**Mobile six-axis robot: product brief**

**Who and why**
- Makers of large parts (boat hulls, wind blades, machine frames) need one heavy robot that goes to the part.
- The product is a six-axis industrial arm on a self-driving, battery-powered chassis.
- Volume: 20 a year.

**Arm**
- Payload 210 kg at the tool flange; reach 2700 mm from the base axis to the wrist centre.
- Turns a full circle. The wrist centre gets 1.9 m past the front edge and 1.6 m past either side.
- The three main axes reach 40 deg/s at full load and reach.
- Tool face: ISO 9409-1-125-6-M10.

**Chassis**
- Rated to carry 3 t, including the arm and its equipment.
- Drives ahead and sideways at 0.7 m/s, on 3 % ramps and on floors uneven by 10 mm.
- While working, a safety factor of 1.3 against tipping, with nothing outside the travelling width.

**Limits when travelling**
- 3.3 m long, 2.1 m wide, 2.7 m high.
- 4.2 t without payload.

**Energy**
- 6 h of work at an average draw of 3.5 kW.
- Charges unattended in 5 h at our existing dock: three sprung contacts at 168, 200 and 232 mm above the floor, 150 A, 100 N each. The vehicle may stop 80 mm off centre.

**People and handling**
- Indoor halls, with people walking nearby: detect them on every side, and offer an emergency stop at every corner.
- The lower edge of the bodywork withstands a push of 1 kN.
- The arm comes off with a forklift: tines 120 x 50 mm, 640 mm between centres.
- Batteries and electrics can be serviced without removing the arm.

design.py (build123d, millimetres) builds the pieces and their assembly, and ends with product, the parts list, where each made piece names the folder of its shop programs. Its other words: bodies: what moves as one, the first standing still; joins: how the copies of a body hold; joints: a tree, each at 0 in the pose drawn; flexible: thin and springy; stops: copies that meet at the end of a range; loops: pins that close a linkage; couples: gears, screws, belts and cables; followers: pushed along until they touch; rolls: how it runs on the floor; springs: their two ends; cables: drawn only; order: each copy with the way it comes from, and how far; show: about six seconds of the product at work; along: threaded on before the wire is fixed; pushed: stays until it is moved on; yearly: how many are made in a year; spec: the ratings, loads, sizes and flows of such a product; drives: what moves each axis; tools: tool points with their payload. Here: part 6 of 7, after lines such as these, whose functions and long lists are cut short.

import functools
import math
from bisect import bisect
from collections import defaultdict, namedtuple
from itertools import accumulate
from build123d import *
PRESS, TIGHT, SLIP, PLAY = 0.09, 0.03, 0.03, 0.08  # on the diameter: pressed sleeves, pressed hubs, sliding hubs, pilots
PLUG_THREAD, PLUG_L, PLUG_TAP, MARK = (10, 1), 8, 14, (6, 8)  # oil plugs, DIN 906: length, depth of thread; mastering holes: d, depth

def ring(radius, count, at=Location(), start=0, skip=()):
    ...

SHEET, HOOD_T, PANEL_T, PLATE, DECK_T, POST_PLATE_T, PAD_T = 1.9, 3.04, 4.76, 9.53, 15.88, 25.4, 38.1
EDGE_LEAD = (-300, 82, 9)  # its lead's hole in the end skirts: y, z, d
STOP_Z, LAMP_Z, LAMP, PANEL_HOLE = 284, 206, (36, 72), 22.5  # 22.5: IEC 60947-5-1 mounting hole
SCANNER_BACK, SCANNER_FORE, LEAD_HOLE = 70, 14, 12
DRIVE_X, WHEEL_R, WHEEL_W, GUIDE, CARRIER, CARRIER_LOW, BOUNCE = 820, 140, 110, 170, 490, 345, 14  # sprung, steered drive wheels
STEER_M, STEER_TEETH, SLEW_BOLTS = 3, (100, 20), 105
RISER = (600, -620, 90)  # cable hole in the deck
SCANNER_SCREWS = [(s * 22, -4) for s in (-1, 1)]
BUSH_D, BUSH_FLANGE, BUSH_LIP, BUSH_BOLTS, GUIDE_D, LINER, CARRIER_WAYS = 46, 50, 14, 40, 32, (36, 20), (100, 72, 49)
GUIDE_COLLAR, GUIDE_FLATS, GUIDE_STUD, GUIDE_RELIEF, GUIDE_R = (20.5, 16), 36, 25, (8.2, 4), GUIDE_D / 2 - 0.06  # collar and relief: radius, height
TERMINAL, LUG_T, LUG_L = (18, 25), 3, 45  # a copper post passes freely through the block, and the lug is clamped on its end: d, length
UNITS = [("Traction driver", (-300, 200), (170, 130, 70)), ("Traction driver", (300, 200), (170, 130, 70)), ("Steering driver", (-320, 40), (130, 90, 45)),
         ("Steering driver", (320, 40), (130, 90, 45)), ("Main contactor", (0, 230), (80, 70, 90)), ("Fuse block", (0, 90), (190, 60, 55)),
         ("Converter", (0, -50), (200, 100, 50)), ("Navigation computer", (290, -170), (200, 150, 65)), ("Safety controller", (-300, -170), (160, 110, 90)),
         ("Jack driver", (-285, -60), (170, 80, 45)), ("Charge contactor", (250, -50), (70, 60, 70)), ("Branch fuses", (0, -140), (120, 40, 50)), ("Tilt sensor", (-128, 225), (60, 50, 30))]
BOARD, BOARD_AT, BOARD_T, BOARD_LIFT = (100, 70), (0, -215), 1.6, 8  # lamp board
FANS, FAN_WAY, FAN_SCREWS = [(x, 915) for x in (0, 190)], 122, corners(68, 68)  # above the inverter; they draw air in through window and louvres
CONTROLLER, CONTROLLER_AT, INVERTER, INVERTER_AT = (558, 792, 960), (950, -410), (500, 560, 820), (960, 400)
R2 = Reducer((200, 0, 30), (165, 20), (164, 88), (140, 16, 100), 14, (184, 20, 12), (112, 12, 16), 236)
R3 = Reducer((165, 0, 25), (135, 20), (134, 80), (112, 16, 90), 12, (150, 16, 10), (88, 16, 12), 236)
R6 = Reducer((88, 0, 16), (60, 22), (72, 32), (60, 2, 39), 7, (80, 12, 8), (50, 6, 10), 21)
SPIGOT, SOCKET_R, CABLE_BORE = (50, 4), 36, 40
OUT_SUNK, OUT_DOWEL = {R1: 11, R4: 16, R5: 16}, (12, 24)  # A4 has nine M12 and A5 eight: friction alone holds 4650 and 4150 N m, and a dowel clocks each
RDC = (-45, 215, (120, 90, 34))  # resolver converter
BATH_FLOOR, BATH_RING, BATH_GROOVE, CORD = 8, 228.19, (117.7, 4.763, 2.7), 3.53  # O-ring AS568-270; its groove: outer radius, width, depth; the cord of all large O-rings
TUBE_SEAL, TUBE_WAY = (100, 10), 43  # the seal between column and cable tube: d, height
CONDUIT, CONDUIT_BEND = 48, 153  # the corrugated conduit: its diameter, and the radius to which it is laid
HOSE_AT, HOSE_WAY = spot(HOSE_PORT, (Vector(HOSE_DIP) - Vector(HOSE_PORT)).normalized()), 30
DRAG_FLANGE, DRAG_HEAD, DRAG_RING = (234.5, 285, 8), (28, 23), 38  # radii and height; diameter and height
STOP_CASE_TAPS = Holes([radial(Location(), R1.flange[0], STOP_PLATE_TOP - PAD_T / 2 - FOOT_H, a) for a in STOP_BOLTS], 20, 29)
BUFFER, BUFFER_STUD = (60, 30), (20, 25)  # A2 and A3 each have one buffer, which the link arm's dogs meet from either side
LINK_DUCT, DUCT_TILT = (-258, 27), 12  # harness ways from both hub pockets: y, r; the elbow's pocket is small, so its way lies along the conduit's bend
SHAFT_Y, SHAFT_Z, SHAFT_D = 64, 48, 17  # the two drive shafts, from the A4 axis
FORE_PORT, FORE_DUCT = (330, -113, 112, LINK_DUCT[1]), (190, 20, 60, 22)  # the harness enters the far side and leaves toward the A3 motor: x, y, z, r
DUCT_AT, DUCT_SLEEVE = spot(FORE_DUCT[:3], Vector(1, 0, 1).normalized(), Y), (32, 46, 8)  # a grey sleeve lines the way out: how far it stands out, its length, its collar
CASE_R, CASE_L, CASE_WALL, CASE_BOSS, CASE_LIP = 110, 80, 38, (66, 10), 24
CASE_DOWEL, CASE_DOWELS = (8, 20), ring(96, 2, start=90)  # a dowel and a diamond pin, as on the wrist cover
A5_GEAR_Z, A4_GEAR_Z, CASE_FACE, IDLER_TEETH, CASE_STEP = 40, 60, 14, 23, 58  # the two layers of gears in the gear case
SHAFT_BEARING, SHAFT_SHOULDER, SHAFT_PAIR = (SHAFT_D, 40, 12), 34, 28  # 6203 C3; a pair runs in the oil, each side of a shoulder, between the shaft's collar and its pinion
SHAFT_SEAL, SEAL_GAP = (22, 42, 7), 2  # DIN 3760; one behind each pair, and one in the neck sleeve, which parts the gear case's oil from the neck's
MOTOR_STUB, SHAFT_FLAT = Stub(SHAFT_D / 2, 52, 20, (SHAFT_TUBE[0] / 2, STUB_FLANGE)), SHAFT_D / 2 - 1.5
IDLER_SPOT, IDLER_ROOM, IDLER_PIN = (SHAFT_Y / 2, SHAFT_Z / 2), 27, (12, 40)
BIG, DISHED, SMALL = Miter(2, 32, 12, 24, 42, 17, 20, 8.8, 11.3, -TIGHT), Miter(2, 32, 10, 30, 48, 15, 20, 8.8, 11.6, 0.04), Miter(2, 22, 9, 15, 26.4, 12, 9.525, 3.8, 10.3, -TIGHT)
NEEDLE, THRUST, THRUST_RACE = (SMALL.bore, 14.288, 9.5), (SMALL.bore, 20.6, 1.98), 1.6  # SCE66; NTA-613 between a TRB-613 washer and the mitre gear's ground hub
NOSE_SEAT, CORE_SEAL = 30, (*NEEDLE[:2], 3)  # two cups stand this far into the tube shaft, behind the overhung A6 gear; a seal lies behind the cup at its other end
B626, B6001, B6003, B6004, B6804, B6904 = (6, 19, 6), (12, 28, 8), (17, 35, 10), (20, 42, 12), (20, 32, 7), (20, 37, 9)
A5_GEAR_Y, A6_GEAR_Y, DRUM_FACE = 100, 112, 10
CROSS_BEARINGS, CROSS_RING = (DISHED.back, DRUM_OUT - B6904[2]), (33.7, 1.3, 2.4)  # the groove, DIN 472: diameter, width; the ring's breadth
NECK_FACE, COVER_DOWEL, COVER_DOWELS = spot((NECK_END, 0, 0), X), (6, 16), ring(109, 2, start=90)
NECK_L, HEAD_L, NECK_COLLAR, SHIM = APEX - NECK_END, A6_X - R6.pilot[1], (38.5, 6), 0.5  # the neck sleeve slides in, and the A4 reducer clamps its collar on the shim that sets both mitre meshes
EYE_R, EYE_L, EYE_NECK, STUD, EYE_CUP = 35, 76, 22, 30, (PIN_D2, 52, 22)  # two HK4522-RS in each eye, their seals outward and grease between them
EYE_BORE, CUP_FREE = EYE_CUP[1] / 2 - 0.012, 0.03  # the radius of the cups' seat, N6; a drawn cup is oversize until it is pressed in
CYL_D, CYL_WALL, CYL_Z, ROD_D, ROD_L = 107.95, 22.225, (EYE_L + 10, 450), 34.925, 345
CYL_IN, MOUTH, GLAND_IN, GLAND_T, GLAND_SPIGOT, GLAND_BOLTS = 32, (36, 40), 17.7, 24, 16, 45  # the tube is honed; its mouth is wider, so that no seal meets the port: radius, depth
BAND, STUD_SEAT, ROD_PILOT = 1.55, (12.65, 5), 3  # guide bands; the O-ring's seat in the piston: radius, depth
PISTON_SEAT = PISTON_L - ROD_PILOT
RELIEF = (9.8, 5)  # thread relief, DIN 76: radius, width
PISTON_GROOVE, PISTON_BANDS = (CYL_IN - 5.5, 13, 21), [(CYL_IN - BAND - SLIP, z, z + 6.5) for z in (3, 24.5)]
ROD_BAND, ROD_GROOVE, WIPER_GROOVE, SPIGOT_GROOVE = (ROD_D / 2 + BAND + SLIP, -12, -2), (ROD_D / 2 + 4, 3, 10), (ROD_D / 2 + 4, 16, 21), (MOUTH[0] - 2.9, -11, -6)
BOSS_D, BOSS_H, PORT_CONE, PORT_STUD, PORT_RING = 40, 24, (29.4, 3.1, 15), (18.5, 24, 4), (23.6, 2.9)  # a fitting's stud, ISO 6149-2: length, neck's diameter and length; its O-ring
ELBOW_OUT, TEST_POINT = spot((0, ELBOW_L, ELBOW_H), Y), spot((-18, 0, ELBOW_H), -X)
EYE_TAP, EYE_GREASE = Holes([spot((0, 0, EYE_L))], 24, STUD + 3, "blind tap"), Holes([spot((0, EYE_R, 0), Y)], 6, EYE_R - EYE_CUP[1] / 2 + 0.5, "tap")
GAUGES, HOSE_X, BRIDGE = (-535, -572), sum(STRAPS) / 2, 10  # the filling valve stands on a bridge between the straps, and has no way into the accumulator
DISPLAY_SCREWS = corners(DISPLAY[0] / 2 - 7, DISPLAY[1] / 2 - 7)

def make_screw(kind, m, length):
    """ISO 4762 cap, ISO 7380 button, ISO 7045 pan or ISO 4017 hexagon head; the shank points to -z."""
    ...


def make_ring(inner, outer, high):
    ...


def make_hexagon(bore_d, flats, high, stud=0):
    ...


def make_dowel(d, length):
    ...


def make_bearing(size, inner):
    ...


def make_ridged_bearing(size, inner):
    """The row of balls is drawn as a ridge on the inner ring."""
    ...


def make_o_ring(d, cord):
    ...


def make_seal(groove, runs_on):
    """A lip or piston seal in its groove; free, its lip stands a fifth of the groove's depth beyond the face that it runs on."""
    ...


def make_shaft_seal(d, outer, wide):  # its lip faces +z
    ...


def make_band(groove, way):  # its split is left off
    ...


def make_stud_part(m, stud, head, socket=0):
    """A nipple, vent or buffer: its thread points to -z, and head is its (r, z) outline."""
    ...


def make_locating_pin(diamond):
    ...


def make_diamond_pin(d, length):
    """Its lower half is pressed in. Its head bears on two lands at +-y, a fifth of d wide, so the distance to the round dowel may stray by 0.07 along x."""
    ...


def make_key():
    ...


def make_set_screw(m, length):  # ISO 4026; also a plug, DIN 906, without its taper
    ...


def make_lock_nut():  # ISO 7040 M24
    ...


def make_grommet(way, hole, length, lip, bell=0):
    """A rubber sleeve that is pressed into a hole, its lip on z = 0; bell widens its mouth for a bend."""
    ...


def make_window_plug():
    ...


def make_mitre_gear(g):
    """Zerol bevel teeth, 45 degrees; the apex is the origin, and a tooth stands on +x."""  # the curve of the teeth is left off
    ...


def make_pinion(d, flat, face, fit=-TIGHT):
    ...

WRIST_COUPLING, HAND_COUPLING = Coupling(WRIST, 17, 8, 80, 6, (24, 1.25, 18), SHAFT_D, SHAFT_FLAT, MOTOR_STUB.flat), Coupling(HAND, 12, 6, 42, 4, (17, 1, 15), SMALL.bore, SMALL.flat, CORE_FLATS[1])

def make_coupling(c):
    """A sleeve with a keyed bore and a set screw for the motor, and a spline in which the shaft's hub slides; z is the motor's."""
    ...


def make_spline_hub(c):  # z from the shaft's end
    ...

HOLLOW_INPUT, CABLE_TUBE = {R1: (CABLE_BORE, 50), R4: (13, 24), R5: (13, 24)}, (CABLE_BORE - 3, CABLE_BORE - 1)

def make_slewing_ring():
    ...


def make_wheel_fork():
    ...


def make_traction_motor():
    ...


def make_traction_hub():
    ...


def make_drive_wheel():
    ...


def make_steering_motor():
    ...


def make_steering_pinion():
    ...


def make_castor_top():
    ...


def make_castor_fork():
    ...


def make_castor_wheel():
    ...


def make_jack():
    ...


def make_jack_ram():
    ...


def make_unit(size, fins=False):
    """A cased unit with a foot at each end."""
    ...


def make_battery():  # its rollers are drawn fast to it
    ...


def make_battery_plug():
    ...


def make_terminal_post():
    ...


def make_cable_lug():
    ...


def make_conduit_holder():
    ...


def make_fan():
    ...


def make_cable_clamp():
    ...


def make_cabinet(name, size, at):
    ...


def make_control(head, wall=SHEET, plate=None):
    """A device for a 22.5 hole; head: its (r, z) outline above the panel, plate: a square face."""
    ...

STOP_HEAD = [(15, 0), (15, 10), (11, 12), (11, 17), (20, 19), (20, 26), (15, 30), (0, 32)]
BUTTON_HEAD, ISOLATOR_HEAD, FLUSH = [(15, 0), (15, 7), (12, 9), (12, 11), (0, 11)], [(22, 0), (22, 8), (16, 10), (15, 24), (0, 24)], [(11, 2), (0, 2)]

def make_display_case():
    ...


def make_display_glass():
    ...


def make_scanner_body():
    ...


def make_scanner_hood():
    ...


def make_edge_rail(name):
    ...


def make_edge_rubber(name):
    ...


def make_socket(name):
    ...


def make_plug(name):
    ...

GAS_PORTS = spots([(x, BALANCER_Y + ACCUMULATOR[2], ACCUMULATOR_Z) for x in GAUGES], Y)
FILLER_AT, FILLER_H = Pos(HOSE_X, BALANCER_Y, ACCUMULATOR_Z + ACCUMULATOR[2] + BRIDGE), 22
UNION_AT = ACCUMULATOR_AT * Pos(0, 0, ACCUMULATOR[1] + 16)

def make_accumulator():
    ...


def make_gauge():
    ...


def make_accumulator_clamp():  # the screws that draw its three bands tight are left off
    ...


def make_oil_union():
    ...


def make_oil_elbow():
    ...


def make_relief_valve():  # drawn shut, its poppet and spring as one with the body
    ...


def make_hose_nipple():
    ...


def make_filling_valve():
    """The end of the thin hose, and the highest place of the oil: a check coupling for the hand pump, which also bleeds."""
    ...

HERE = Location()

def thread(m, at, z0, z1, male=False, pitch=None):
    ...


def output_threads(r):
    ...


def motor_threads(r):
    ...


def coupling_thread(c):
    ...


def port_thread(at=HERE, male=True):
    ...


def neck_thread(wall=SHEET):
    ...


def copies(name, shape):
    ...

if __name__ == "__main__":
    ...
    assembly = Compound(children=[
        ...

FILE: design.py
        *copies("Bearing 6001 inner", make_bearing(B6001, True)),  # Bearing 6001 inner
        *copies("Bearing 6001 outer", make_bearing(B6001, False)),  # Bearing 6001 outer
        *copies("Bearing 6003 inner", make_bearing(B6003, True)),  # Bearing 6003 inner
        *copies("Bearing 6003 outer", make_bearing(B6003, False)),  # Bearing 6003 outer
        *copies("Bearing 6004 inner", make_bearing(B6004, True)),  # Bearing 6004 inner
        *copies("Bearing 6004 outer", make_bearing(B6004, False)),  # Bearing 6004 outer
        *copies("Bearing 6804 inner", make_bearing(B6804, True)),  # Bearing 6804 inner
        *copies("Bearing 6804 outer", make_bearing(B6804, False)),  # Bearing 6804 outer
        *copies("Bearing 6203 inner", make_ridged_bearing(SHAFT_BEARING, True)),  # Bearing 6203 inner
        *copies("Bearing 6203 outer", make_ridged_bearing(SHAFT_BEARING, False)),  # Bearing 6203 outer
        *copies("Bearing 6904 inner", make_ridged_bearing(B6904, True)),  # Bearing 6904 inner
        *copies("Bearing 6904 outer", make_ridged_bearing(B6904, False)),  # Bearing 6904 outer
        *copies("Needle bearing", make_ring(NEEDLE[0] + 0.04, *NEEDLE[1:])),  # Needle bearing
        *copies("Mitre gear", make_mitre_gear(BIG)),  # Mitre gear
        *copies("Dished mitre gear", make_mitre_gear(DISHED)),  # Dished mitre gear
        *copies("Small mitre gear", make_mitre_gear(SMALL)),  # Small mitre gear
        *copies("Thrust bearing", make_ring(THRUST[0] + 0.06, *THRUST[1:])),  # Thrust bearing
        *copies("Thrust washer", make_ring(THRUST[0] + 0.2, THRUST[1], THRUST_RACE)),  # Thrust washer
        *copies("Retaining ring", make_ring(CROSS_RING[0] - 2 * CROSS_RING[2], CROSS_RING[0], CROSS_RING[1] - 0.1)),  # Retaining ring
        *copies("Neck shim", make_ring(2 * SOCKET_R + 0.2, 2 * NECK_COLLAR[0] - 0.4, SHIM)),  # Neck shim
        *copies("Shaft shim", make_ring(SHAFT_D + 0.1, 24, A5_GEAR_Z - CASE_WALL)),  # Shaft shim
        *copies("Guide liner", make_ring(GUIDE_D, LINER[0] + TIGHT, LINER[1])),  # Guide liner
        *copies("Eye bearing", make_ring(EYE_CUP[0] + 0.04, EYE_CUP[1] + CUP_FREE, EYE_CUP[2])),  # Eye bearing
        *copies("Grease nipple", make_stud_part(6, 5, [(4.5, 0), (4.5, 2), (3.5, 3)])),  # Grease nipple
        *copies("Oil plug", make_set_screw(PLUG_THREAD[0], PLUG_L)),  # Oil plug
        *copies("Breather", make_stud_part(6, 6, [(5, 0), (5, 4), (4, 4), (3, 10)])),  # Breather
        *copies("Buffer", make_stud_part(*BUFFER_STUD, [(BUFFER[0] / 2, 0), (BUFFER[0] / 2, BUFFER[1] - 1), (BUFFER[0] / 2 - 1, BUFFER[1])], 14)),  # Buffer
        *copies("Stop ring", make_ring(DRAG_HEAD[0] - 1, DRAG_RING, DRAG_HEAD[1])),  # Stop ring
        *copies("Tube seal", make_ring(2 * CABLE_TUBE[1] - 0.8, TUBE_SEAL[0] + 0.4, TUBE_SEAL[1])),  # Tube seal
        *copies("Core seal", make_shaft_seal(*CORE_SEAL)),  # Core seal
        *copies("Shaft seal", make_shaft_seal(*SHAFT_SEAL)),  # Shaft seal
        *copies("Bath seal", make_o_ring(BATH_RING, CORD)),  # Bath seal
        *copies("Shaft pinion", make_pinion(SHAFT_D, SHAFT_FLAT, CASE_FACE)),  # Shaft pinion
        *copies("Tube pinion", make_pinion(DISHED.bore, DISHED.flat, CASE_FACE, DISHED.fit)),  # Tube pinion
        *copies("A6 pinion", make_pinion(SMALL.bore, SMALL.flat, DRUM_FACE)),  # A6 pinion
        *copies("Wrist coupling", make_coupling(WRIST_COUPLING)),  # Wrist coupling
        *copies("Hand coupling", make_coupling(HAND_COUPLING)),  # Hand coupling
        *copies("Wrist spline", make_spline_hub(WRIST_COUPLING)),  # Wrist spline
        *copies("Hand spline", make_spline_hub(HAND_COUPLING)),  # Hand spline
        *copies("Set screw M8x10", make_set_screw(8, 10)),  # Set screw M8x10
        *copies("Set screw M6x6", make_set_screw(6, 6)),  # Set screw M6x6
        *copies("Set screw M4x4", make_set_screw(4, 4)),  # Set screw M4x4
        *copies("Deck grommet", make_grommet(80, RISER[2], DECK_T, 3)),  # Deck grommet
        *copies("Ledge grommet", make_grommet(7, LEAD_HOLE, PLATE, 2)),  # Ledge grommet
        *copies("Skirt grommet", make_grommet(5.2, EDGE_LEAD[2], SHEET, 2)),  # Skirt grommet
        *copies("Column grommet", make_grommet(CONDUIT + 4, 2 * HOSE_WAY, 52, 2)),  # Column grommet
        *copies("Conduit grommet", make_grommet(CONDUIT, 2 * LINK_DUCT[1], 20, 3, 2)),  # Conduit grommet
        *copies("Harness sleeve", make_grommet(2 * FORE_DUCT[3] - 4, 2 * FORE_DUCT[3], *DUCT_SLEEVE[1:], 2)),  # Harness sleeve
        *copies("Conduit holder", make_conduit_holder()),  # Conduit holder
        *copies("Window plug", make_window_plug()),  # Window plug
        *copies("Cable clamp", make_cable_clamp()),  # Cable clamp
        *copies("Fan", make_fan()),  # Fan
        *copies("Jack", make_jack()),  # Jack
        *copies("Jack ram", make_jack_ram()),  # Jack ram
        *copies("Key", make_key()),  # Key
        *copies("Piston seal", make_seal(PISTON_GROOVE, CYL_IN)),  # Piston seal
        *copies("Rod seal", make_seal(ROD_GROOVE, ROD_D / 2)),  # Rod seal
        *copies("Wiper", make_seal(WIPER_GROOVE, ROD_D / 2)),  # Wiper
        *copies("Rod band", make_band(ROD_BAND, -1)),  # Rod band
        *copies("Piston band", make_band(PISTON_BANDS[0], 1)),  # Piston band
        *copies("Gland seal", make_o_ring(2 * SPIGOT_GROOVE[0], CORD)),  # Gland seal
        *copies("Stud seal", make_o_ring(2 * RELIEF[0], CORD)),  # Stud seal
        *copies("Port seal", make_o_ring(*PORT_RING)),  # Port seal
        *copies("Accumulator", make_accumulator()),  # Accumulator
        *copies("Gauge", make_gauge()),  # Gauge
        *copies("Accumulator clamp", make_accumulator_clamp()),  # Accumulator clamp
        *copies("Hose nipple", make_hose_nipple()),  # Hose nipple
        *copies("Filling valve", make_filling_valve()),  # Filling valve
        *copies("Oil union", make_oil_union()),  # Oil union
        *copies("Oil elbow", make_oil_elbow()),  # Oil elbow
        *copies("Relief valve", make_relief_valve()),  # Relief valve
        *copies("Slewing ring", make_slewing_ring()),  # Slewing ring
        *copies("Wheel fork", make_wheel_fork()),  # Wheel fork
        *copies("Traction motor", make_traction_motor()),  # Traction motor
        *copies("Traction hub", make_traction_hub()),  # Traction hub
        *copies("Drive wheel", make_drive_wheel()),  # Drive wheel
        *copies("Steering motor", make_steering_motor()),  # Steering motor
        *copies("Steering pinion", make_steering_pinion()),  # Steering pinion
        *copies("Castor top", make_castor_top()),  # Castor top
        *copies("Castor fork", make_castor_fork()),  # Castor fork
        *copies("Castor wheel", make_castor_wheel()),  # Castor wheel
        *copies("Battery", make_battery()),  # Battery
        *copies("Battery plug", make_battery_plug()),  # Battery plug
        *copies("Terminal post", make_terminal_post()),  # Terminal post
        *copies("Cable lug", make_cable_lug()),  # Cable lug
        *copies("Controller", make_cabinet("Controller", CONTROLLER, CONTROLLER_AT)),  # Controller
        *copies("Inverter", make_cabinet("Inverter", INVERTER, INVERTER_AT)),  # Inverter
        *copies("Traction driver", make_unit(UNITS[0][2], True)),  # Traction driver
        *copies("Steering driver", make_unit(UNITS[2][2], True)),  # Steering driver
        *copies("Jack driver", make_unit(UNITS[9][2], True)),  # Jack driver
        *copies("Charge contactor", make_unit(UNITS[10][2])),  # Charge contactor
        *copies("Main contactor", make_unit(UNITS[4][2])),  # Main contactor
        *copies("Fuse block", make_unit(UNITS[5][2])),  # Fuse block
        *copies("Converter", make_unit(UNITS[6][2], True)),  # Converter
        *copies("Branch fuses", make_unit(UNITS[11][2])),  # Branch fuses
        *copies("Tilt sensor", make_unit(UNITS[12][2])),  # Tilt sensor
        *copies("Navigation computer", make_unit(UNITS[7][2], True)),  # Navigation computer
        *copies("Safety controller", make_unit(UNITS[8][2])),  # Safety controller
        *copies("Resolver converter", make_unit(RDC[2])),  # Resolver converter
        *copies("Motor socket", make_socket("motor")),  # Motor socket
        *copies("Motor plug", make_plug("motor")),  # Motor plug
        *copies("Data socket", make_socket("data")),  # Data socket
        *copies("Data plug", make_plug("data")),  # Data plug
        *copies("Stop button", make_control(STOP_HEAD)),  # Stop button
        *copies("Lamp", make_control(FLUSH, plate=(*LAMP, 8))),  # Lamp
        *copies("Start button", make_control(BUTTON_HEAD)),  # Start button
        *copies("Key switch", make_control(BUTTON_HEAD)),  # Key switch
        *copies("Service port", make_control(FLUSH, plate=(26, 54, 4))),  # Service port
        *copies("Pendant socket", make_control(BUTTON_HEAD)),  # Pendant socket
        *copies("Isolator", make_control(ISOLATOR_HEAD, PLATE)),  # Isolator
        *copies("Ring nut", make_ring(22, 29, 5)),  # Ring nut
        *copies("Display", make_display_case()),  # Display
        *copies("Display glass", make_display_glass()),  # Display glass
        *copies("Scanner", make_scanner_body()),  # Scanner
        *copies("Scanner hood", make_scanner_hood()),  # Scanner hood
        *copies("Edge rail", make_edge_rail("end")),  # Edge rail
        *copies("Switch edge", make_edge_rubber("end")),  # Switch edge
        *copies("Door edge rail", make_edge_rail("door")),  # Door edge rail
        *copies("Door switch edge", make_edge_rubber("door")),  # Door switch edge
        *copies("Spacer", make_hexagon(3, 5.5, BOARD_LIFT, 5)),  # Spacer
        *copies("Washer M6", make_ring(6.4, 18, 1.6)),  # Washer M6
        *copies("Washer M20", make_ring(21, 60, 4)),  # Washer M20
        *copies("Shoulder screw", make_stud_part(8, 13, [(5, 0), (5, 8), (8, 8), (8, 15)], 5)),  # Shoulder screw
        *copies("Nut M24", make_lock_nut()),  # Nut M24
        *copies("Nut M6", make_hexagon(6, 10, 5.2)),  # Nut M6
        *copies("Dowel 12x40", make_dowel(*IDLER_PIN)),  # Dowel 12x40
        *copies("Washer M24", make_ring(25, 44, 4)),  # Washer M24
        *copies("Dowel 8x20", make_dowel(*CASE_DOWEL)),  # Dowel 8x20
        *copies("Diamond pin 8x20", make_diamond_pin(*CASE_DOWEL)),  # Diamond pin 8x20
        *copies("Round pin", make_locating_pin(False)),  # Round pin
        *copies("Diamond pin", make_locating_pin(True)),  # Diamond pin
        *copies("Dowel 12x24", make_dowel(*OUT_DOWEL)),  # Dowel 12x24
        *copies("Dowel 6x16", make_dowel(*COVER_DOWEL)),  # Dowel 6x16
        *copies("Diamond pin 6x16", make_diamond_pin(*COVER_DOWEL)),  # Diamond pin 6x16
        *copies("Screw M16x30", make_screw("ISO4762", 16, 30)),  # Screw M16x30
        *copies("Screw M10x25", make_screw("ISO4762", 10, 25)),  # Screw M10x25
        *copies("Screw M10x35", make_screw("ISO4762", 10, 35)),  # Screw M10x35
        *copies("Screw M8x25", make_screw("ISO4762", 8, 25)),  # Screw M8x25
        *copies("Screw M12x25", make_screw("ISO4762", 12, 25)),  # Screw M12x25
        *copies("Screw M8x16", make_screw("ISO4762", 8, 16)),  # Screw M8x16
        *copies("Button screw M4x8", make_screw("ISO7380", 4, 8)),  # Button screw M4x8
        *copies("Pan screw M3x6", make_screw("ISO7045", 3, 6)),  # Pan screw M3x6
        *copies("Button screw M5x12", make_screw("ISO7380", 5, 12)),  # Button screw M5x12
        *copies("Button screw M5x10", make_screw("ISO7380", 5, 10)),  # Button screw M5x10
        *copies("Screw M6x16", make_screw("ISO4762", 6, 16)),  # Screw M6x16
        *copies("Button screw M5x16", make_screw("ISO7380", 5, 16)),  # Button screw M5x16
        *copies("Screw M8x30", make_screw("ISO4762", 8, 30)),  # Screw M8x30
        *copies("Screw M8x40", make_screw("ISO4762", 8, 40)),  # Screw M8x40
        *copies("Screw M4x35", make_screw("ISO4762", 4, 35)),  # Screw M4x35
        *copies("Bolt M16x45", make_screw("ISO4017", 16, 45)),  # Bolt M16x45
        *copies("Screw M6x12", make_screw("ISO4762", 6, 12)),  # Screw M6x12
        *copies("Screw M10x20", make_screw("ISO4762", 10, 20)),  # Screw M10x20
        *copies("Screw M16x50", make_screw("ISO4762", 16, 50)),  # Screw M16x50
        *copies("Screw M16x150", make_screw("ISO4762", 16, 150)),  # Screw M16x150
        *copies("Screw M12x35", make_screw("ISO4762", 12, 35)),  # Screw M12x35
        *copies("Screw M12x30", make_screw("ISO4762", 12, 30)),  # Screw M12x30
        *copies("Screw M12x50", make_screw("ISO4762", 12, 50)),  # Screw M12x50
        *copies("Screw M16x65", make_screw("ISO4762", 16, 65)),  # Screw M16x65
        *copies("Screw M10x45", make_screw("ISO4762", 10, 45)),  # Screw M10x45
        *copies("Bolt M24x80", make_screw("ISO4017", 24, 80)),  # Bolt M24x80
        *copies("Screw M8x12", make_screw("ISO4762", 8, 12)),  # Screw M8x12
        *copies("Screw M8x20", make_screw("ISO4762", 8, 20)),  # Screw M8x20
        *copies("Screw M20x110", make_screw("ISO4762", 20, 110)),  # Screw M20x110
        *copies("Screw M12x70", make_screw("ISO4762", 12, 70)),  # Screw M12x70
        *copies("Screw M12x60", make_screw("ISO4762", 12, 60)),  # Screw M12x60
        *copies("Screw M16x40", make_screw("ISO4762", 16, 40)),  # Screw M16x40
        *copies("Screw M20x60", make_screw("ISO4762", 20, 60)),  # Screw M20x60
        *copies("Screw M10x30", make_screw("ISO4762", 10, 30)),  # Screw M10x30
        *copies("Screw M10x16", make_screw("ISO4762", 10, 16)),  # Screw M10x16
    ])

WHITE, ORANGE, BLACK, GREY = "#e8e5ea paint", "#f5400a paint", "#25242b paint", "#b9bac2 paint"
product = {
    "name": "Six-axis arm, 210 kg, on a 3 t autonomous chassis",
    "yearly": 20,
    "pieces": {
        "Front deck": {"folder": "front_deck", "material": "structural steel S355", "finish": WHITE},
        "Rear deck": {"folder": "rear_deck", "material": "structural steel S355", "finish": WHITE},
        "Side beam": {"folder": "side_beam", "material": "structural steel S355", "finish": WHITE},
        "End beam": {"folder": "end_beam", "material": "structural steel S355", "finish": WHITE},
        "Spine": {"folder": "spine", "material": "structural steel S355", "finish": WHITE},
        "Cross beam": {"folder": "cross_beam", "material": "structural steel S355", "finish": WHITE},
        "Arm pad": {"folder": "arm_pad", "material": "structural steel S355", "finish": WHITE},
        "Post plate": {"folder": "post_plate", "material": "structural steel S355", "finish": WHITE},
        "Castor plate": {"folder": "castor_plate", "material": "structural steel S355", "finish": WHITE},
        "Castor packer": {"folder": "castor_packer", "material": "structural steel S355", "finish": WHITE},
        "Front ledge": {"folder": "front_ledge", "material": "structural steel S355", "finish": WHITE},
        "Rear ledge": {"folder": "rear_ledge", "material": "structural steel S355", "finish": WHITE},
        "Skirt post": {"folder": "skirt_post", "material": "structural steel S355", "finish": WHITE},
        "Hanger": {"folder": "hanger", "material": "structural steel S355", "finish": WHITE},
        "Sill": {"folder": "sill", "material": "structural steel S355", "finish": WHITE},
        "Floor plate": {"folder": "floor_plate", "material": "structural steel S355", "finish": WHITE},
        "Door rail": {"folder": "door_rail", "material": "structural steel S355", "finish": WHITE},
        "Carrier": {"folder": "carrier", "material": "structural steel S355", "finish": BLACK},
        "Front skirt": {"folder": "front_skirt", "material": "steel DC01", "finish": WHITE},
        "Rear skirt": {"folder": "rear_skirt", "material": "steel DC01", "finish": WHITE},
        "Side skirt": {"folder": "side_skirt", "material": "steel DC01", "finish": WHITE},
        "Door": {"folder": "door", "material": "steel DC01", "finish": WHITE},
        "Front panel": {"folder": "front_panel", "material": "steel DC01", "finish": WHITE},
        "Side panel": {"folder": "side_panel", "material": "steel DC01", "finish": WHITE},
        "Rear panel": {"folder": "rear_panel", "material": "steel DC01", "finish": WHITE},
        "Fan panel": {"folder": "fan_panel", "material": "steel DC01", "finish": WHITE},
        "Roof": {"folder": "roof", "material": "steel DC01", "finish": WHITE},
        "Corner post": {"folder": "corner_post", "material": "mild steel S235", "finish": WHITE},
        "Front rail": {"folder": "front_rail", "material": "mild steel S235", "finish": WHITE},
        "Rear rail": {"folder": "rear_rail", "material": "mild steel S235", "finish": WHITE},
        "Side rail": {"folder": "side_rail", "material": "mild steel S235", "finish": WHITE},
        "Mullion": {"folder": "mullion", "material": "mild steel S235", "finish": WHITE},
        "Scanner bracket": {"folder": "scanner_bracket", "material": "stainless steel 304", "finish": "stainless steel"},
        "Electrical panel": {"folder": "electrical_panel", "material": "mild steel S235", "finish": "zinc steel"},
        "Lamp board": {"folder": "lamp_board", "material": "FR4", "finish": "green plastic"},
        "Spring": {"folder": "spring", "material": "spring steel", "finish": "blackened steel"},
        "Guide bush": {"folder": "guide_bush", "material": "steel C45", "finish": "blackened steel"},
        "Lifting pin": {"folder": "lifting_pin", "material": "alloy steel 42CrMo4", "finish": "brass"},
        "Pin sleeve": {"folder": "pin_sleeve", "material": "structural steel S355", "finish": WHITE},
        "Seat ring": {"folder": "seat_ring", "material": "steel C45", "finish": "blackened steel"},
        "Stop plate": {"folder": "stop_plate", "material": "structural steel S355", "finish": ORANGE},
        "Stop slider": {"folder": "stop_slider", "material": "alloy steel 42CrMo4", "finish": "blackened steel"},
        "Stop keeper": {"folder": "stop_keeper", "material": "structural steel S355", "finish": "blackened steel"},
        "Crush tube": {"folder": "crush_tube", "material": "mild steel S235", "finish": "blackened steel"},
        "Contact block": {"folder": "contact_block", "material": "phenolic laminate", "finish": "#4a2f1c plastic"},
        "Contact strip": {"folder": "contact_strip", "material": "copper", "finish": "copper"},
        "Foot": {"folder": "foot", "material": "ductile iron", "finish": BLACK},
        "Column": {"folder": "column", "material": "ductile iron", "finish": ORANGE},
        "Link arm": {"folder": "link_arm", "material": "ductile iron", "finish": ORANGE},
        "Wrist housing": {"folder": "wrist_housing", "material": "ductile iron", "finish": ORANGE},
        "Swing housing": {"folder": "swing_housing", "material": "ductile iron", "finish": ORANGE},
        "Forearm": {"folder": "forearm", "material": "aluminium A356", "finish": ORANGE},
        "Wrist cover": {"folder": "wrist_cover", "material": "aluminium A356", "finish": ORANGE},
        "Gear case": {"folder": "gear_case", "material": "aluminium 6061-T6", "finish": ORANGE},
        "Neck plug": {"folder": "neck_plug", "material": "aluminium 6061-T6", "finish": ORANGE},
        "Bearing cap": {"folder": "bearing_cap", "material": "aluminium 6061-T6", "finish": ORANGE},
        "Neck sleeve": {"folder": "neck_sleeve", "material": "aluminium 6061-T6", "finish": "aluminium"},
        "Head sleeve": {"folder": "head_sleeve", "material": "aluminium 6061-T6", "finish": "aluminium"},
        "Fork eye": {"folder": "fork_eye", "material": "structural steel S355", "finish": GREY},
        "Fork eye pad": {"folder": "fork_eye_pad", "material": "structural steel S355", "finish": GREY},
        "Box base": {"folder": "box_base", "material": "mild steel S235", "finish": "#4a4650 paint"},
        "Box hood": {"folder": "box_hood", "material": "steel DC01", "finish": "#4a4650 paint"},
        "Core shaft": {"folder": "core_shaft", "material": "hardened shaft steel", "finish": "steel"},
        "Cross core": {"folder": "cross_core", "material": "hardened shaft steel", "finish": "steel"},
        "Drive shaft": {"folder": "drive_shaft", "material": "structural steel S355", "finish": "steel"},
        "Pinion stub": {"folder": "pinion_stub", "material": "case-hardening steel 16MnCr5", "finish": "steel"},
        "Motor stub": {"folder": "motor_stub", "material": "case-hardening steel 16MnCr5", "finish": "steel"},
        "Guide post": {"folder": "guide_post", "material": "alloy steel 42CrMo4", "finish": "steel", "threads": [thread(20, HERE, GUIDE_STUD, 0, True)]},
        "Tube shaft": {"folder": "tube_shaft", "material": "alloy steel 42CrMo4", "finish": "steel"},
        "Wrist axle": {"folder": "wrist_axle", "material": "alloy steel 42CrMo4", "finish": "steel"},
        "Pivot pin": {"folder": "pivot_pin", "material": "case-hardening steel 16MnCr5", "finish": "steel"},
        "Cross shaft": {"folder": "cross_shaft", "material": "case-hardening steel 16MnCr5", "finish": "steel"},
        "A1 pinion": {"folder": "a1_pinion", "material": "case-hardening steel 16MnCr5", "finish": "steel"},
        "Idler": {"folder": "idler", "material": "case-hardening steel 16MnCr5", "finish": "steel"},
        "A4 wheel": {"folder": "a4_wheel", "material": "case-hardening steel 16MnCr5", "finish": "steel"},
        "A5 wheel": {"folder": "a5_wheel", "material": "case-hardening steel 16MnCr5", "finish": "steel"},
        "A6 wheel": {"folder": "a6_wheel", "material": "case-hardening steel 16MnCr5", "finish": "steel"},
        "Tool flange": {"folder": "tool_flange", "material": "alloy steel 42CrMo4", "finish": "steel"},
        "Cylinder": {"folder": "cylinder", "material": "structural steel S355", "finish": BLACK},
        "Port boss": {"folder": "port_boss", "material": "structural steel S355", "finish": BLACK, "threads": [port_thread(male=False)]},
        "End cap": {"folder": "end_cap", "material": "structural steel S355", "finish": BLACK, "threads": [thread(24, HERE, EYE_L - STUD, EYE_L, True)]},
        "Gland": {"folder": "gland", "material": "steel C45", "finish": BLACK},
        "Piston": {"folder": "piston", "material": "ductile iron", "finish": "steel", "threads": [thread(24, HERE, PISTON_SEAT - STUD_SEAT[1], 0)]},
        "Piston rod": {"folder": "piston_rod", "material": "hardened shaft steel", "finish": "chrome", "threads": [thread(24, HERE, -STUD, 0, True), thread(24, HERE, ROD_L + STUD, ROD_L, True)]},
        "Balancer eye": {"folder": "balancer_eye", "material": "steel C45", "finish": BLACK, "threads": [thread(24, HERE, EYE_L, EYE_L - EYE_TAP.depth)]},
        "Pin washer": {"folder": "pin_washer", "material": "steel C45", "finish": "blackened steel"},
        "Main motor": {"bought": "AC servo motor 400 V 5.5 kW 27 Nm with 24 V brake and resolver", "finish": BLACK, "material": "aluminium", "grams": 6500},
        "Main motor cap": {"bought": "AC servo motor 400 V 5.5 kW 27 Nm with 24 V brake and resolver", "finish": "zinc steel", "material": "steel", "grams": 10},
        "Main motor stator": {"bought": "AC servo motor 400 V 5.5 kW 27 Nm with 24 V brake and resolver", "finish": "copper", "grams": 10500},
        "Main motor rotor": {"bought": "AC servo motor 400 V 5.5 kW 27 Nm with 24 V brake and resolver", "finish": "steel", "grams": 5500},
        "Main motor brake": {"bought": "AC servo motor 400 V 5.5 kW 27 Nm with 24 V brake and resolver", "finish": "blackened steel", "grams": 3000},
        "Main motor resolver": {"bought": "AC servo motor 400 V 5.5 kW 27 Nm with 24 V brake and resolver", "finish": "brass", "grams": 400},
        "Wrist motor": {"bought": "AC servo motor 400 V 3 kW 11 Nm with 24 V brake and resolver", "finish": BLACK, "material": "aluminium", "grams": 2800},
        "Wrist motor stator": {"bought": "AC servo motor 400 V 3 kW 11 Nm with 24 V brake and resolver", "finish": "copper", "grams": 4500},
        "Wrist motor rotor": {"bought": "AC servo motor 400 V 3 kW 11 Nm with 24 V brake and resolver", "finish": "steel", "grams": 2200},
        "Wrist motor brake": {"bought": "AC servo motor 400 V 3 kW 11 Nm with 24 V brake and resolver", "finish": "blackened steel", "grams": 1200},
        "Wrist motor resolver": {"bought": "AC servo motor 400 V 3 kW 11 Nm with 24 V brake and resolver", "finish": "brass", "grams": 300},
        "Hand motor": {"bought": "AC servo motor 400 V 2 kW 7 Nm with 24 V brake and resolver", "finish": BLACK, "material": "aluminium", "grams": 1600},
        "Hand motor stator": {"bought": "AC servo motor 400 V 2 kW 7 Nm with 24 V brake and resolver", "finish": "copper", "grams": 2500},
        "Hand motor rotor": {"bought": "AC servo motor 400 V 2 kW 7 Nm with 24 V brake and resolver", "finish": "steel", "grams": 1100},
        "Hand motor brake": {"bought": "AC servo motor 400 V 2 kW 7 Nm with 24 V brake and resolver", "finish": "blackened steel", "grams": 600},
        "Hand motor resolver": {"bought": "AC servo motor 400 V 2 kW 7 Nm with 24 V brake and resolver", "finish": "brass", "grams": 100},
        "A1 reducer": {"bought": "hollow cycloidal reducer 5000 Nm 63:1, main bearings rated 25 kNm", "finish": ORANGE, "material": "steel", "grams": 55000, "threads": [thread(STOP_CASE_TAPS.d, a, 0, -STOP_CASE_TAPS.depth) for a in STOP_CASE_TAPS.at]},
        "A1 reducer bearing": {"bought": "hollow cycloidal reducer 5000 Nm 63:1, main bearings rated 25 kNm", "finish": "steel", "material": "steel", "grams": 6000},
        "A1 reducer seal": {"bought": "hollow cycloidal reducer 5000 Nm 63:1, main bearings rated 25 kNm", "finish": "#5a2a24 rubber", "grams": 100},
        "A1 reducer output": {"bought": "hollow cycloidal reducer 5000 Nm 63:1, main bearings rated 25 kNm", "finish": "steel", "material": "steel", "grams": 52000},
        "A1 reducer input": {"bought": "hollow cycloidal reducer 5000 Nm 63:1, main bearings rated 25 kNm", "finish": "steel", "material": "steel", "grams": 6000},
        "A2 reducer": {"bought": "cycloidal reducer 7000 Nm 236:1", "finish": ORANGE, "material": "steel", "grams": 33000, "threads": motor_threads(R2)},
        "A2 reducer bearing": {"bought": "cycloidal reducer 7000 Nm 236:1", "finish": "steel", "material": "steel", "grams": 2100},
        "A2 reducer seal": {"bought": "cycloidal reducer 7000 Nm 236:1", "finish": "#5a2a24 rubber", "grams": 250},
        "A2 reducer output": {"bought": "cycloidal reducer 7000 Nm 236:1", "finish": "steel", "material": "steel", "grams": 37000, "threads": output_threads(R2)},
        "A2 reducer input": {"bought": "cycloidal reducer 7000 Nm 236:1", "finish": "steel", "material": "steel", "grams": 700},
        "A2 reducer crank": {"bought": "cycloidal reducer 7000 Nm 236:1", "finish": "steel", "material": "steel", "grams": 1100},
        "A3 reducer": {"bought": "cycloidal reducer 5000 Nm 236:1", "finish": ORANGE, "material": "steel", "grams": 19000, "threads": motor_threads(R3)},
        "A3 reducer bearing": {"bought": "cycloidal reducer 5000 Nm 236:1", "finish": "steel", "material": "steel", "grams": 1200},
        "A3 reducer seal": {"bought": "cycloidal reducer 5000 Nm 236:1", "finish": "#5a2a24 rubber", "grams": 150},
        "A3 reducer output": {"bought": "cycloidal reducer 5000 Nm 236:1", "finish": "steel", "material": "steel", "grams": 21000, "threads": output_threads(R3)},
        "A3 reducer input": {"bought": "cycloidal reducer 5000 Nm 236:1", "finish": "steel", "material": "steel", "grams": 700},
        "A3 reducer crank": {"bought": "cycloidal reducer 5000 Nm 236:1", "finish": "steel", "material": "steel", "grams": 700},
        "A4 reducer": {"bought": "hollow cycloidal reducer 1300 Nm 41:1", "finish": ORANGE, "material": "steel", "grams": 4200},
        "A4 reducer bearing": {"bought": "hollow cycloidal reducer 1300 Nm 41:1", "finish": "steel", "material": "steel", "grams": 350},
        "A4 reducer seal": {"bought": "hollow cycloidal reducer 1300 Nm 41:1", "finish": "#5a2a24 rubber", "grams": 40},
        "A4 reducer output": {"bought": "hollow cycloidal reducer 1300 Nm 41:1", "finish": ORANGE, "material": "steel", "grams": 4800},
        "A4 reducer input": {"bought": "hollow cycloidal reducer 1300 Nm 41:1", "finish": "steel", "material": "steel", "grams": 700},
        "A5 reducer": {"bought": "hollow cycloidal reducer 1300 Nm 31:1", "finish": ORANGE, "material": "steel", "grams": 3600},
        "A5 reducer bearing": {"bought": "hollow cycloidal reducer 1300 Nm 31:1", "finish": "steel", "material": "steel", "grams": 280},
        "A5 reducer seal": {"bought": "hollow cycloidal reducer 1300 Nm 31:1", "finish": "#5a2a24 rubber", "grams": 30},
        "A5 reducer output": {"bought": "hollow cycloidal reducer 1300 Nm 31:1", "finish": "steel", "material": "steel", "grams": 4200},
        "A5 reducer input": {"bought": "hollow cycloidal reducer 1300 Nm 31:1", "finish": "steel", "material": "steel", "grams": 600},
        "A6 reducer": {"bought": "cycloidal reducer 700 Nm 21:1", "finish": ORANGE, "material": "steel", "grams": 3200},
        "A6 reducer bearing": {"bought": "cycloidal reducer 700 Nm 21:1", "finish": "steel", "material": "steel", "grams": 220},
        "A6 reducer seal": {"bought": "cycloidal reducer 700 Nm 21:1", "finish": "#5a2a24 rubber", "grams": 25},
        "A6 reducer output": {"bought": "cycloidal reducer 700 Nm 21:1", "finish": "steel", "material": "steel", "grams": 2900, "threads": output_threads(R6)},
        "A6 reducer input": {"bought": "cycloidal reducer 700 Nm 21:1", "finish": "steel", "material": "steel", "grams": 450},
        "A6 reducer crank": {"bought": "cycloidal reducer 700 Nm 21:1", "finish": "steel", "material": "steel", "grams": 130},
        "Bearing 626 inner": {"bought": "BEARING 626"},
        "Bearing 626 outer": {"bought": "BEARING 626"},
        "Bearing 6001 inner": {"bought": "BEARING 6001"},
        "Bearing 6001 outer": {"bought": "BEARING 6001"},
        "Bearing 6003 inner": {"bought": "BEARING 6003"},
        "Bearing 6003 outer": {"bought": "BEARING 6003"},
        "Bearing 6004 inner": {"bought": "BEARING 6004"},
        "Bearing 6004 outer": {"bought": "BEARING 6004"},
        "Bearing 6804 inner": {"bought": "BEARING 6804"},
        "Bearing 6804 outer": {"bought": "BEARING 6804"},
        "Bearing 6203 inner": {"bought": "ball bearing 6203 C3, 17 x 40 x 12", "finish": "steel", "material": "steel", "grams": 22},
        "Bearing 6203 outer": {"bought": "ball bearing 6203 C3, 17 x 40 x 12", "finish": "steel", "material": "steel", "grams": 44},
        "Bearing 6904 inner": {"bought": "ball bearing 6904, 20 x 37 x 9", "finish": "steel", "material": "steel", "grams": 13},
        "Bearing 6904 outer": {"bought": "ball bearing 6904, 20 x 37 x 9", "finish": "steel", "material": "steel", "grams": 24},
        "Needle bearing": {"bought": "needle bearing SCE66", "finish": "steel", "material": "steel", "grams": 4},
        "Mitre gear": {"bought": "hardened and ground zerol mitre gear, module 2, 32 teeth, D-bore 20", "finish": "steel", "material": "steel", "grams": 210},
        "Dished mitre gear": {"bought": "hardened and ground zerol mitre gear, module 2, 32 teeth, dished, D-bore 20", "finish": "steel", "material": "steel", "grams": 185},
        "Small mitre gear": {"bought": "hardened and ground zerol mitre gear, module 2, 22 teeth, D-bore 9.525", "finish": "steel", "material": "steel", "grams": 90},
        "Thrust bearing": {"bought": "needle thrust bearing NTA-613", "finish": "steel", "material": "steel", "grams": 2},
        "Thrust washer": {"bought": "hardened thrust washer TRB-613", "finish": "steel", "material": "steel", "grams": 3},
        "Retaining ring": {"bought": "spiral retaining ring for a bore of 32, 1.2 thick", "finish": "blackened steel", "material": "steel", "grams": 2, "flexible": True},
        "Neck shim": {"bought": "peelable shim ring 72.2 x 76.6 x 0.5", "finish": "steel", "material": "steel", "grams": 2},
        "Shaft shim": {"bought": "support washer DIN 988 17x24x2", "finish": "steel", "material": "steel", "grams": 3},
        "Guide liner": {"bought": "PTFE-lined wrapped bush 32x36x20, bore as fitted", "finish": "bronze", "material": "bronze", "grams": 33},
        "Eye bearing": {"bought": "needle bearing HK4522-RS, sealed", "finish": "steel", "material": "steel", "grams": 66},
        "Grease nipple": {"bought": "flush grease nipple DIN 3405 M6", "finish": "zinc steel", "material": "steel", "grams": 2, "threads": [thread(6, HERE, 0, -5, True)]},
        "Oil plug": {"bought": "taper plug DIN 906 M10x1 with thread sealant", "finish": "zinc steel", "material": "steel", "grams": 3, "threads": [thread(PLUG_THREAD[0], HERE, 0, -PLUG_L, True, PLUG_THREAD[1])]},
        "Breather": {"bought": "sintered breather filter M6", "finish": "bronze", "material": "bronze", "grams": 5, "threads": [thread(6, HERE, 0, -6, True)]},
        "Buffer": {"bought": "stop roller 60 x 30, steel with a polyurethane tyre, stud M20", "finish": "black plastic", "material": "steel", "grams": 480, "threads": [thread(BUFFER_STUD[0], HERE, 0, -BUFFER_STUD[1], True)]},
        "Stop ring": {"bought": "polyurethane buffer sleeve 27x38x23", "finish": "black rubber", "material": "TPU", "grams": 16},
        "Tube seal": {"bought": "shaft seal DIN 3760 78x100x10", "finish": "black rubber", "material": "rubber NBR", "grams": 45},
        "Core seal": {"bought": "shaft seal 9.525x14.288x3, FKM, for 1 bar", "finish": "#5a2a24 rubber", "material": "rubber FKM", "grams": 1},
        "Shaft seal": {"bought": "shaft seal DIN 3760 22x42x7, FKM, for 1 bar", "finish": "#5a2a24 rubber", "material": "rubber FKM", "grams": 13},

        "Bath seal": {"bought": "O-ring NBR 228.19 x 3.53", "finish": "black rubber", "material": "rubber NBR", "grams": 9},
        "Shaft pinion": {"bought": "hardened spur gear, module 2, 17 teeth, D-bore 17", "finish": "steel", "material": "steel", "grams": 75},
        "Tube pinion": {"bought": "hardened spur gear, module 2, 17 teeth, D-bore 20", "finish": "steel", "material": "steel", "grams": 62},
        "A6 pinion": {"bought": "hardened spur gear, module 2, 17 teeth, D-bore 9.525", "finish": "steel", "material": "steel", "grams": 65},
        "Wrist coupling": {"bought": "hardened spline sleeve DIN 5480 24x1.25x18 with a keyed bore of 19", "finish": "blackened steel", "material": "steel", "grams": 350, "threads": coupling_thread(WRIST_COUPLING)},
        "Hand coupling": {"bought": "hardened spline sleeve DIN 5480 17x1x15 with a keyed bore of 14", "finish": "blackened steel", "material": "steel", "grams": 90, "threads": coupling_thread(HAND_COUPLING)},
        "Wrist spline": {"bought": "hardened spline hub DIN 5480 24x1.25x18, D-bore ground to 16.97 +-0.005", "finish": "steel", "material": "steel", "grams": 28},
        "Hand spline": {"bought": "hardened spline hub DIN 5480 17x1x15, D-bore ground to 9.495 +-0.005", "finish": "steel", "material": "steel", "grams": 16},
        "Set screw M8x10": {"bought": "ISO4026 M8x10"},
        "Set screw M6x6": {"bought": "ISO4026 M6x6"},
        "Set screw M4x4": {"bought": "ISO4026 M4x4"},
        "Deck grommet": {"bought": "cable grommet for a hole of 90", "finish": "black rubber", "material": "rubber EPDM", "grams": 40},
        "Ledge grommet": {"bought": "cable grommet for a hole of 12", "finish": "black rubber", "material": "rubber EPDM", "grams": 1},
        "Skirt grommet": {"bought": "cable grommet for a hole of 9", "finish": "black rubber", "material": "rubber EPDM", "grams": 1},
        "Column grommet": {"bought": "cable grommet for a hole of 60", "finish": "black rubber", "material": "rubber EPDM", "grams": 30},
        "Conduit grommet": {"bought": "conduit grommet 48 for a hole of 54", "finish": "black rubber", "material": "rubber EPDM", "grams": 18},
        "Harness sleeve": {"bought": "cable sleeve with a collar, for a hole of 44", "finish": "#8c8c92 rubber", "material": "rubber EPDM", "grams": 22},
        "Conduit holder": {"bought": "conduit holder 48 on a post with M12 stud", "finish": BLACK, "material": "steel", "grams": 650, "threads": [thread(12, HERE, 0, -15, True)]},
        "Window plug": {"bought": "blanking plug 92 x 50", "finish": "#8d8f96 rubber", "material": "rubber EPDM", "grams": 60},
        "Cable clamp": {"bought": "cable clamp for 24 and 12 mm cables, on a foot", "finish": "white plastic", "material": "PA6", "grams": 500},
        "Fan": {"bought": "fan 24 V 12 W, 180 m3/h, with finger guard", "finish": GREY, "grams": 450, "threads": [thread(4, Pos(*q), 0, 7.5) for q in FAN_SCREWS]},
        "Jack": {"bought": "linear actuator with 48 V 500 W motor and self-locking screw, 30 kN, stroke 70, with limit switches", "finish": BLACK, "material": "steel", "grams": 11000},
        "Jack ram": {"bought": "linear actuator with 48 V 500 W motor and self-locking screw, 30 kN, stroke 70, with limit switches", "finish": "chrome", "material": "steel", "grams": 4500},
        "Key": {"bought": "parallel key DIN 6885 A 6x6x14", "finish": "steel", "material": "steel", "grams": 4},
        "Piston seal": {"bought": "polyurethane piston seal 64x53x7.4, 400 bar", "finish": "#2f4f8f rubber", "material": "TPU", "grams": 9},
        "Rod seal": {"bought": "polyurethane U-cup rod seal 35x43x6.4, 400 bar", "finish": "#2f4f8f rubber", "material": "TPU", "grams": 4},
        "Wiper": {"bought": "polyurethane rod wiper 35x43x5", "finish": "#2f4f8f rubber", "material": "TPU", "grams": 3},
        "Rod band": {"bought": "PTFE guide band 9.7 x 1.55", "finish": "#4a2f1c plastic", "material": "PTFE", "grams": 5, "flexible": True},
        "Piston band": {"bought": "PTFE guide band 6.3 x 1.55", "finish": "#4a2f1c plastic", "material": "PTFE", "grams": 6, "flexible": True},
        "Gland seal": {"bought": "O-ring NBR 66 x 3.53", "finish": "black rubber", "material": "rubber NBR", "grams": 3},
        "Stud seal": {"bought": "O-ring NBR 19 x 3.53", "finish": "black rubber", "material": "rubber NBR", "grams": 1},
        "Port seal": {"bought": "O-ring NBR 23.6 x 2.9, 90 Shore A", "finish": "black rubber", "material": "rubber NBR", "grams": 1},
        "Accumulator": {"bought": "nitrogen accumulator 2 l, rated 210 bar, filled to 75", "finish": BLACK, "material": "steel", "grams": 8500, "threads": [*[thread(10, a, 0, -14) for a in GAS_PORTS], port_thread(UNION_AT, False)]},
        "Gauge": {"bought": "pressure gauge 250 bar with gas filling valve and low-pressure contact, M10 with its sealing ring", "finish": "chrome", "grams": 50, "threads": [thread(10, HERE, 0, -12, True)]},
        "Accumulator clamp": {"bought": "band clamp 96 / 108 for an accumulator", "finish": "zinc steel", "material": "steel", "grams": 1300, "threads": [thread(8, FILLER_AT, 0, 1 - BRIDGE)]},
        "Hose nipple": {"bought": "hose nipple M10 with its sealing ring", "finish": "zinc steel", "material": "steel", "grams": 35, "threads": [thread(10, HERE, 0, -12, True)]},
        "Filling valve": {"bought": "oil filling and bleed valve 400 bar with hose tail, on a blind M8 stud", "finish": "blackened steel", "material": "steel", "grams": 50, "threads": [thread(8, HERE, 0, -8, True)]},
        "Oil union": {"bought": "straight union ISO 6149 M27x2 for 25 pipe", "finish": "blackened steel", "material": "steel", "grams": 160, "threads": [port_thread()]},
        "Oil elbow": {"bought": "long adjustable elbow ISO 6149 M27x2 for 25 pipe, with a test port", "finish": "blackened steel", "material": "steel", "grams": 560, "threads": [port_thread(), thread(10, TEST_POINT, 0, -14)]},
        "Relief valve": {"bought": "sealed pressure relief valve 180 bar, 80 l/min, stud ISO 6149 M27x2", "finish": "blackened steel", "material": "steel", "grams": 380, "threads": [port_thread()]},
        "Slewing ring": {"bought": "steered drive wheel 280, 48 V 3 kW motor with 13 Nm brake, encoder, 40:1 planetary gearbox and slewing ring", "finish": "steel", "material": "steel", "grams": 6000, "threads": [thread(10, a, CARRIER_LOW, CARRIER_LOW - 22) for a in ring(SLEW_BOLTS, 8, start=22.5)]},
        "Wheel fork": {"bought": "steered drive wheel 280, 48 V 3 kW motor with 13 Nm brake, encoder, 40:1 planetary gearbox and slewing ring", "finish": "blackened steel", "material": "steel", "grams": 16000},
        "Traction motor": {"bought": "steered drive wheel 280, 48 V 3 kW motor with 13 Nm brake, encoder, 40:1 planetary gearbox and slewing ring", "finish": BLACK, "grams": 32000},
        "Traction hub": {"bought": "steered drive wheel 280, 48 V 3 kW motor with 13 Nm brake, encoder, 40:1 planetary gearbox and slewing ring", "finish": "steel", "material": "steel", "grams": 9000},
        "Drive wheel": {"bought": "steered drive wheel 280, 48 V 3 kW motor with 13 Nm brake, encoder, 40:1 planetary gearbox and slewing ring", "finish": "#b5651d plastic", "material": "polyurethane", "grams": 14000},
        "Steering motor": {"bought": "steering servo motor 48 V 750 W with brake, encoder and 40:1 gearbox", "finish": BLACK, "grams": 6500},
        "Steering pinion": {"bought": "steering servo motor 48 V 750 W with brake, encoder and 40:1 gearbox", "finish": "steel", "material": "steel", "grams": 900},
        "Castor top": {"bought": "swivel castor 250 x 90, 1500 kg", "finish": "zinc steel", "material": "steel", "grams": 6900},
        "Castor fork": {"bought": "swivel castor 250 x 90, 1500 kg", "finish": "zinc steel", "material": "steel", "grams": 7000},
        "Castor wheel": {"bought": "swivel castor 250 x 90, 1500 kg", "finish": "#b5651d plastic", "material": "polyurethane", "grams": 12000},
        "Battery": {"bought": "lithium iron phosphate battery 51.2 V 560 Ah on rollers, with protection board, CAN, shunt, thermistors, contactor with precharge, fuse and keyed socket", "finish": "#2f4f8f paint", "grams": 290000},
        "Battery plug": {"bought": "keyed push-in traction plug 400 A with auxiliary contacts", "finish": "#8d8f96 plastic", "grams": 600},
        "Terminal post": {"bought": "copper terminal post 18 x 25, M10 male and female, 250 A", "finish": "copper", "material": "copper", "grams": 50, "threads": [thread(10, HERE, 0, -8, True), thread(10, HERE, TERMINAL[1], TERMINAL[1] - 17)]},
        "Cable lug": {"bought": "tinned copper cable lug M10", "finish": "zinc steel", "material": "copper", "grams": 30},
        "Controller": {"bought": "robot controller 3 x 400 V 13.5 kVA with six servo drivers, braking resistor, brake outputs and safety board", "finish": "#4b4852 paint", "grams": 150000},
        "Inverter": {"bought": "sine inverter 51.2 V to 3 x 400 V 15 kVA with isolating transformer, insulation monitor, breaker and fan", "finish": GREY, "grams": 140000},
        "Traction driver": {"bought": "servo driver 48 V 200 A peak with brake output and safe torque off", "finish": "aluminium", "grams": 2200},
        "Steering driver": {"bought": "servo driver 48 V 50 A peak with brake output and safe torque off", "finish": "aluminium", "grams": 700},
        "Jack driver": {"bought": "four-channel motor driver 48 V 60 A", "finish": "aluminium", "grams": 900},
        "Charge contactor": {"bought": "contactor 48 V 200 A, closed by its pilot input", "finish": "black plastic", "grams": 500},
        "Main contactor": {"bought": "contactor 48 V 500 A with precharge", "finish": "black plastic", "grams": 900},
        "Fuse block": {"bought": "fuse block 48 V with battery bar, drive bar, minus bar and fuses of 400, 160, 125, 60, 30 and 15 A", "finish": "black plastic", "grams": 1100},
        "Converter": {"bought": "DC converter 48 V to 24 V 20 A", "finish": "aluminium", "grams": 1100},
        "Branch fuses": {"bought": "fuse block 24 V with fuses of 4, 4, 2, 2 and 2 A", "finish": "black plastic", "grams": 180},
        "Tilt sensor": {"bought": "two-channel tilt sensor 24 V", "finish": "yellow plastic", "grams": 150},
        "Navigation computer": {"bought": "navigation computer 24 V 40 W with inertial sensor, CAN and radio", "finish": BLACK, "grams": 2000},
        "Safety controller": {"bought": "two-channel safety controller 24 V", "finish": "yellow plastic", "grams": 700},
        "Resolver converter": {"bought": "resolver converter 24 V, six channels", "finish": "aluminium", "grams": 450},
        "Motor socket": {"bought": "keyed motor connector 400 V 40 A, socket and plug", "finish": GREY, "grams": 300},
        "Motor plug": {"bought": "keyed motor connector 400 V 40 A, socket and plug", "finish": GREY, "grams": 450},
        "Data socket": {"bought": "keyed data connector, socket and plug", "finish": GREY, "grams": 60},
        "Data plug": {"bought": "keyed data connector, socket and plug", "finish": GREY, "grams": 70},
        "Stop button": {"bought": "emergency stop button 22 mm, two contacts 24 V", "finish": "#d42a40 plastic", "grams": 60, "threads": neck_thread()},
        "Lamp": {"bought": "LED signal lamp 24 V 2 W", "finish": "#a8fbff plastic", "grams": 45, "threads": neck_thread()},
        "Start button": {"bought": "lit push button 22 mm 24 V", "finish": "#b5eee0 plastic", "grams": 35, "threads": neck_thread()},
        "Key switch": {"bought": "key switch 22 mm 24 V", "finish": "#55555c plastic", "grams": 50, "threads": neck_thread()},
        "Service port": {"bought": "service socket 22 mm with flap", "finish": "black plastic", "grams": 25, "threads": neck_thread()},
        "Pendant socket": {"bought": "keyed teach pendant socket 22 mm with bridging cap", "finish": "black plastic", "grams": 60, "threads": neck_thread()},
        "Isolator": {"bought": "lockable battery switch 22 mm, for the coil of the battery contactor", "finish": "black plastic", "grams": 90, "threads": neck_thread(PLATE)},
        "Ring nut": {"bought": "ring nut M22x1", "finish": "black plastic", "grams": 4, "threads": [thread(22, HERE, 0, 5, False, 1)]},
        "Display": {"bought": "touch display 7 inch 24 V", "finish": "#23213a plastic", "grams": 550, "threads": [thread(4, Pos(*q), 0, 7.5) for q in DISPLAY_SCREWS]},
        "Display glass": {"bought": "touch display 7 inch 24 V", "finish": "#c5bcf5 plastic", "grams": 50},
        "Scanner": {"bought": "laser scanner 270 degrees 24 V 4 W", "finish": GREY, "grams": 200, "threads": [thread(4, Pos(*q), 0, 9) for q in SCANNER_SCREWS]},
        "Scanner hood": {"bought": "laser scanner 270 degrees 24 V 4 W", "finish": "black plastic", "grams": 50},
        "Edge rail": {"bought": "safety switch edge 24 V on its aluminium rail, bent, 3.2 m", "finish": BLACK, "material": "aluminium", "grams": 980},
        "Switch edge": {"bought": "safety switch edge 24 V on its aluminium rail, bent, 3.2 m", "finish": "black rubber", "material": "rubber EPDM", "grams": 1530},
        "Door edge rail": {"bought": "safety switch edge 24 V on its aluminium rail, 1.2 m", "finish": BLACK, "material": "aluminium", "grams": 370},
        "Door switch edge": {"bought": "safety switch edge 24 V on its aluminium rail, 1.2 m", "finish": "black rubber", "material": "rubber EPDM", "grams": 570},
        "Spacer": {"bought": "hexagon spacer M3x8, male and female", "finish": "brass", "material": "brass", "grams": 2, "threads": [thread(3, HERE, 0, -5, True), thread(3, HERE, BOARD_LIFT, 2)]},
        "Washer M6": {"bought": "large washer ISO 7093 M6", "finish": "zinc steel", "material": "steel", "grams": 3},

        "Washer M20": {"bought": "large washer ISO 7093 M20, 300 HV", "finish": "zinc steel", "material": "steel", "grams": 78},
        "Shoulder screw": {"bought": "shoulder screw ISO 7379 10x8, M8", "finish": "blackened steel", "material": "steel", "grams": 20, "threads": [thread(8, HERE, 0, -13, True)]},
        "Nut M24": {"bought": "ISO7040 M24"},
        "Nut M6": {"bought": "ISO4032 M6"},
        "Dowel 12x40": {"bought": "ISO2338 12x40"},
        "Washer M24": {"bought": "ISO7089 M24"},
        "Dowel 8x20": {"bought": "ISO2338 8x20"},
        "Diamond pin 8x20": {"bought": "diamond locating pin 8x20, hardened, press-fit shank, head e7", "finish": "steel", "material": "steel", "grams": 6},
        "Round pin": {"bought": "round locating pin 16", "finish": "steel", "material": "steel", "grams": 60},
        "Diamond pin": {"bought": "diamond locating pin 16", "finish": "steel", "material": "steel", "grams": 45},
        "Dowel 12x24": {"bought": "ISO2338 12x24"},
        "Dowel 6x16": {"bought": "ISO2338 6x16"},
        "Diamond pin 6x16": {"bought": "diamond locating pin 6x16, hardened, press-fit shank, head e7", "finish": "steel", "material": "steel", "grams": 3},
        "Screw M16x30": {"bought": "ISO4762 M16x30"},
        "Screw M10x25": {"bought": "ISO4762 M10x25"},
        "Screw M10x35": {"bought": "ISO4762 M10x35"},
        "Screw M8x25": {"bought": "ISO4762 M8x25"},
        "Screw M12x25": {"bought": "ISO4762 M12x25"},
        "Screw M8x16": {"bought": "ISO4762 M8x16"},
        "Button screw M4x8": {"bought": "ISO7380 M4x8", "finish": "zinc steel"},
        "Pan screw M3x6": {"bought": "ISO7045 M3x6"},
        "Button screw M5x12": {"bought": "ISO7380 M5x12", "finish": "zinc steel"},
        "Button screw M5x10": {"bought": "ISO7380 M5x10", "finish": "zinc steel"},
        "Screw M6x16": {"bought": "ISO4762 M6x16"},
        "Button screw M5x16": {"bought": "ISO7380 M5x16"},
        "Screw M8x30": {"bought": "ISO4762 M8x30", "finish": ORANGE},
        "Screw M8x40": {"bought": "ISO4762 M8x40", "finish": ORANGE},
        "Screw M4x35": {"bought": "ISO4762 M4x35", "finish": ORANGE},
        "Bolt M16x45": {"bought": "ISO4017 M16x45", "finish": "zinc steel"},
        "Screw M6x12": {"bought": "ISO4762 M6x12"},
        "Screw M10x20": {"bought": "ISO4762 M10x20"},
        "Screw M16x50": {"bought": "ISO4762 M16x50", "finish": ORANGE},
        "Screw M16x150": {"bought": "ISO4762 M16x150"},
        "Screw M12x35": {"bought": "ISO4762 M12x35"},
        "Screw M12x30": {"bought": "ISO4762 M12x30"},
        "Screw M12x50": {"bought": "ISO4762 M12x50", "finish": ORANGE},
        "Screw M16x65": {"bought": "ISO4762 M16x65"},
        "Screw M10x45": {"bought": "ISO4762 M10x45"},
        "Bolt M24x80": {"bought": "ISO4017 M24x80", "finish": "zinc steel"},
        "Screw M8x12": {"bought": "ISO4762 M8x12"},
        "Screw M8x20": {"bought": "ISO4762 M8x20"},
        "Screw M20x110": {"bought": "ISO4762 M20x110"},
        "Screw M12x70": {"bought": "ISO4762 M12x70"},
        "Screw M12x60": {"bought": "ISO4762 M12x60"},
        "Screw M16x40": {"bought": "ISO4762 M16x40"},
        "Screw M20x60": {"bought": "ISO4762 M20x60", "finish": ORANGE},
        "Screw M10x30": {"bought": "ISO4762 M10x30"},
        "Screw M10x16": {"bought": "ISO4762 M10x16"},
    },
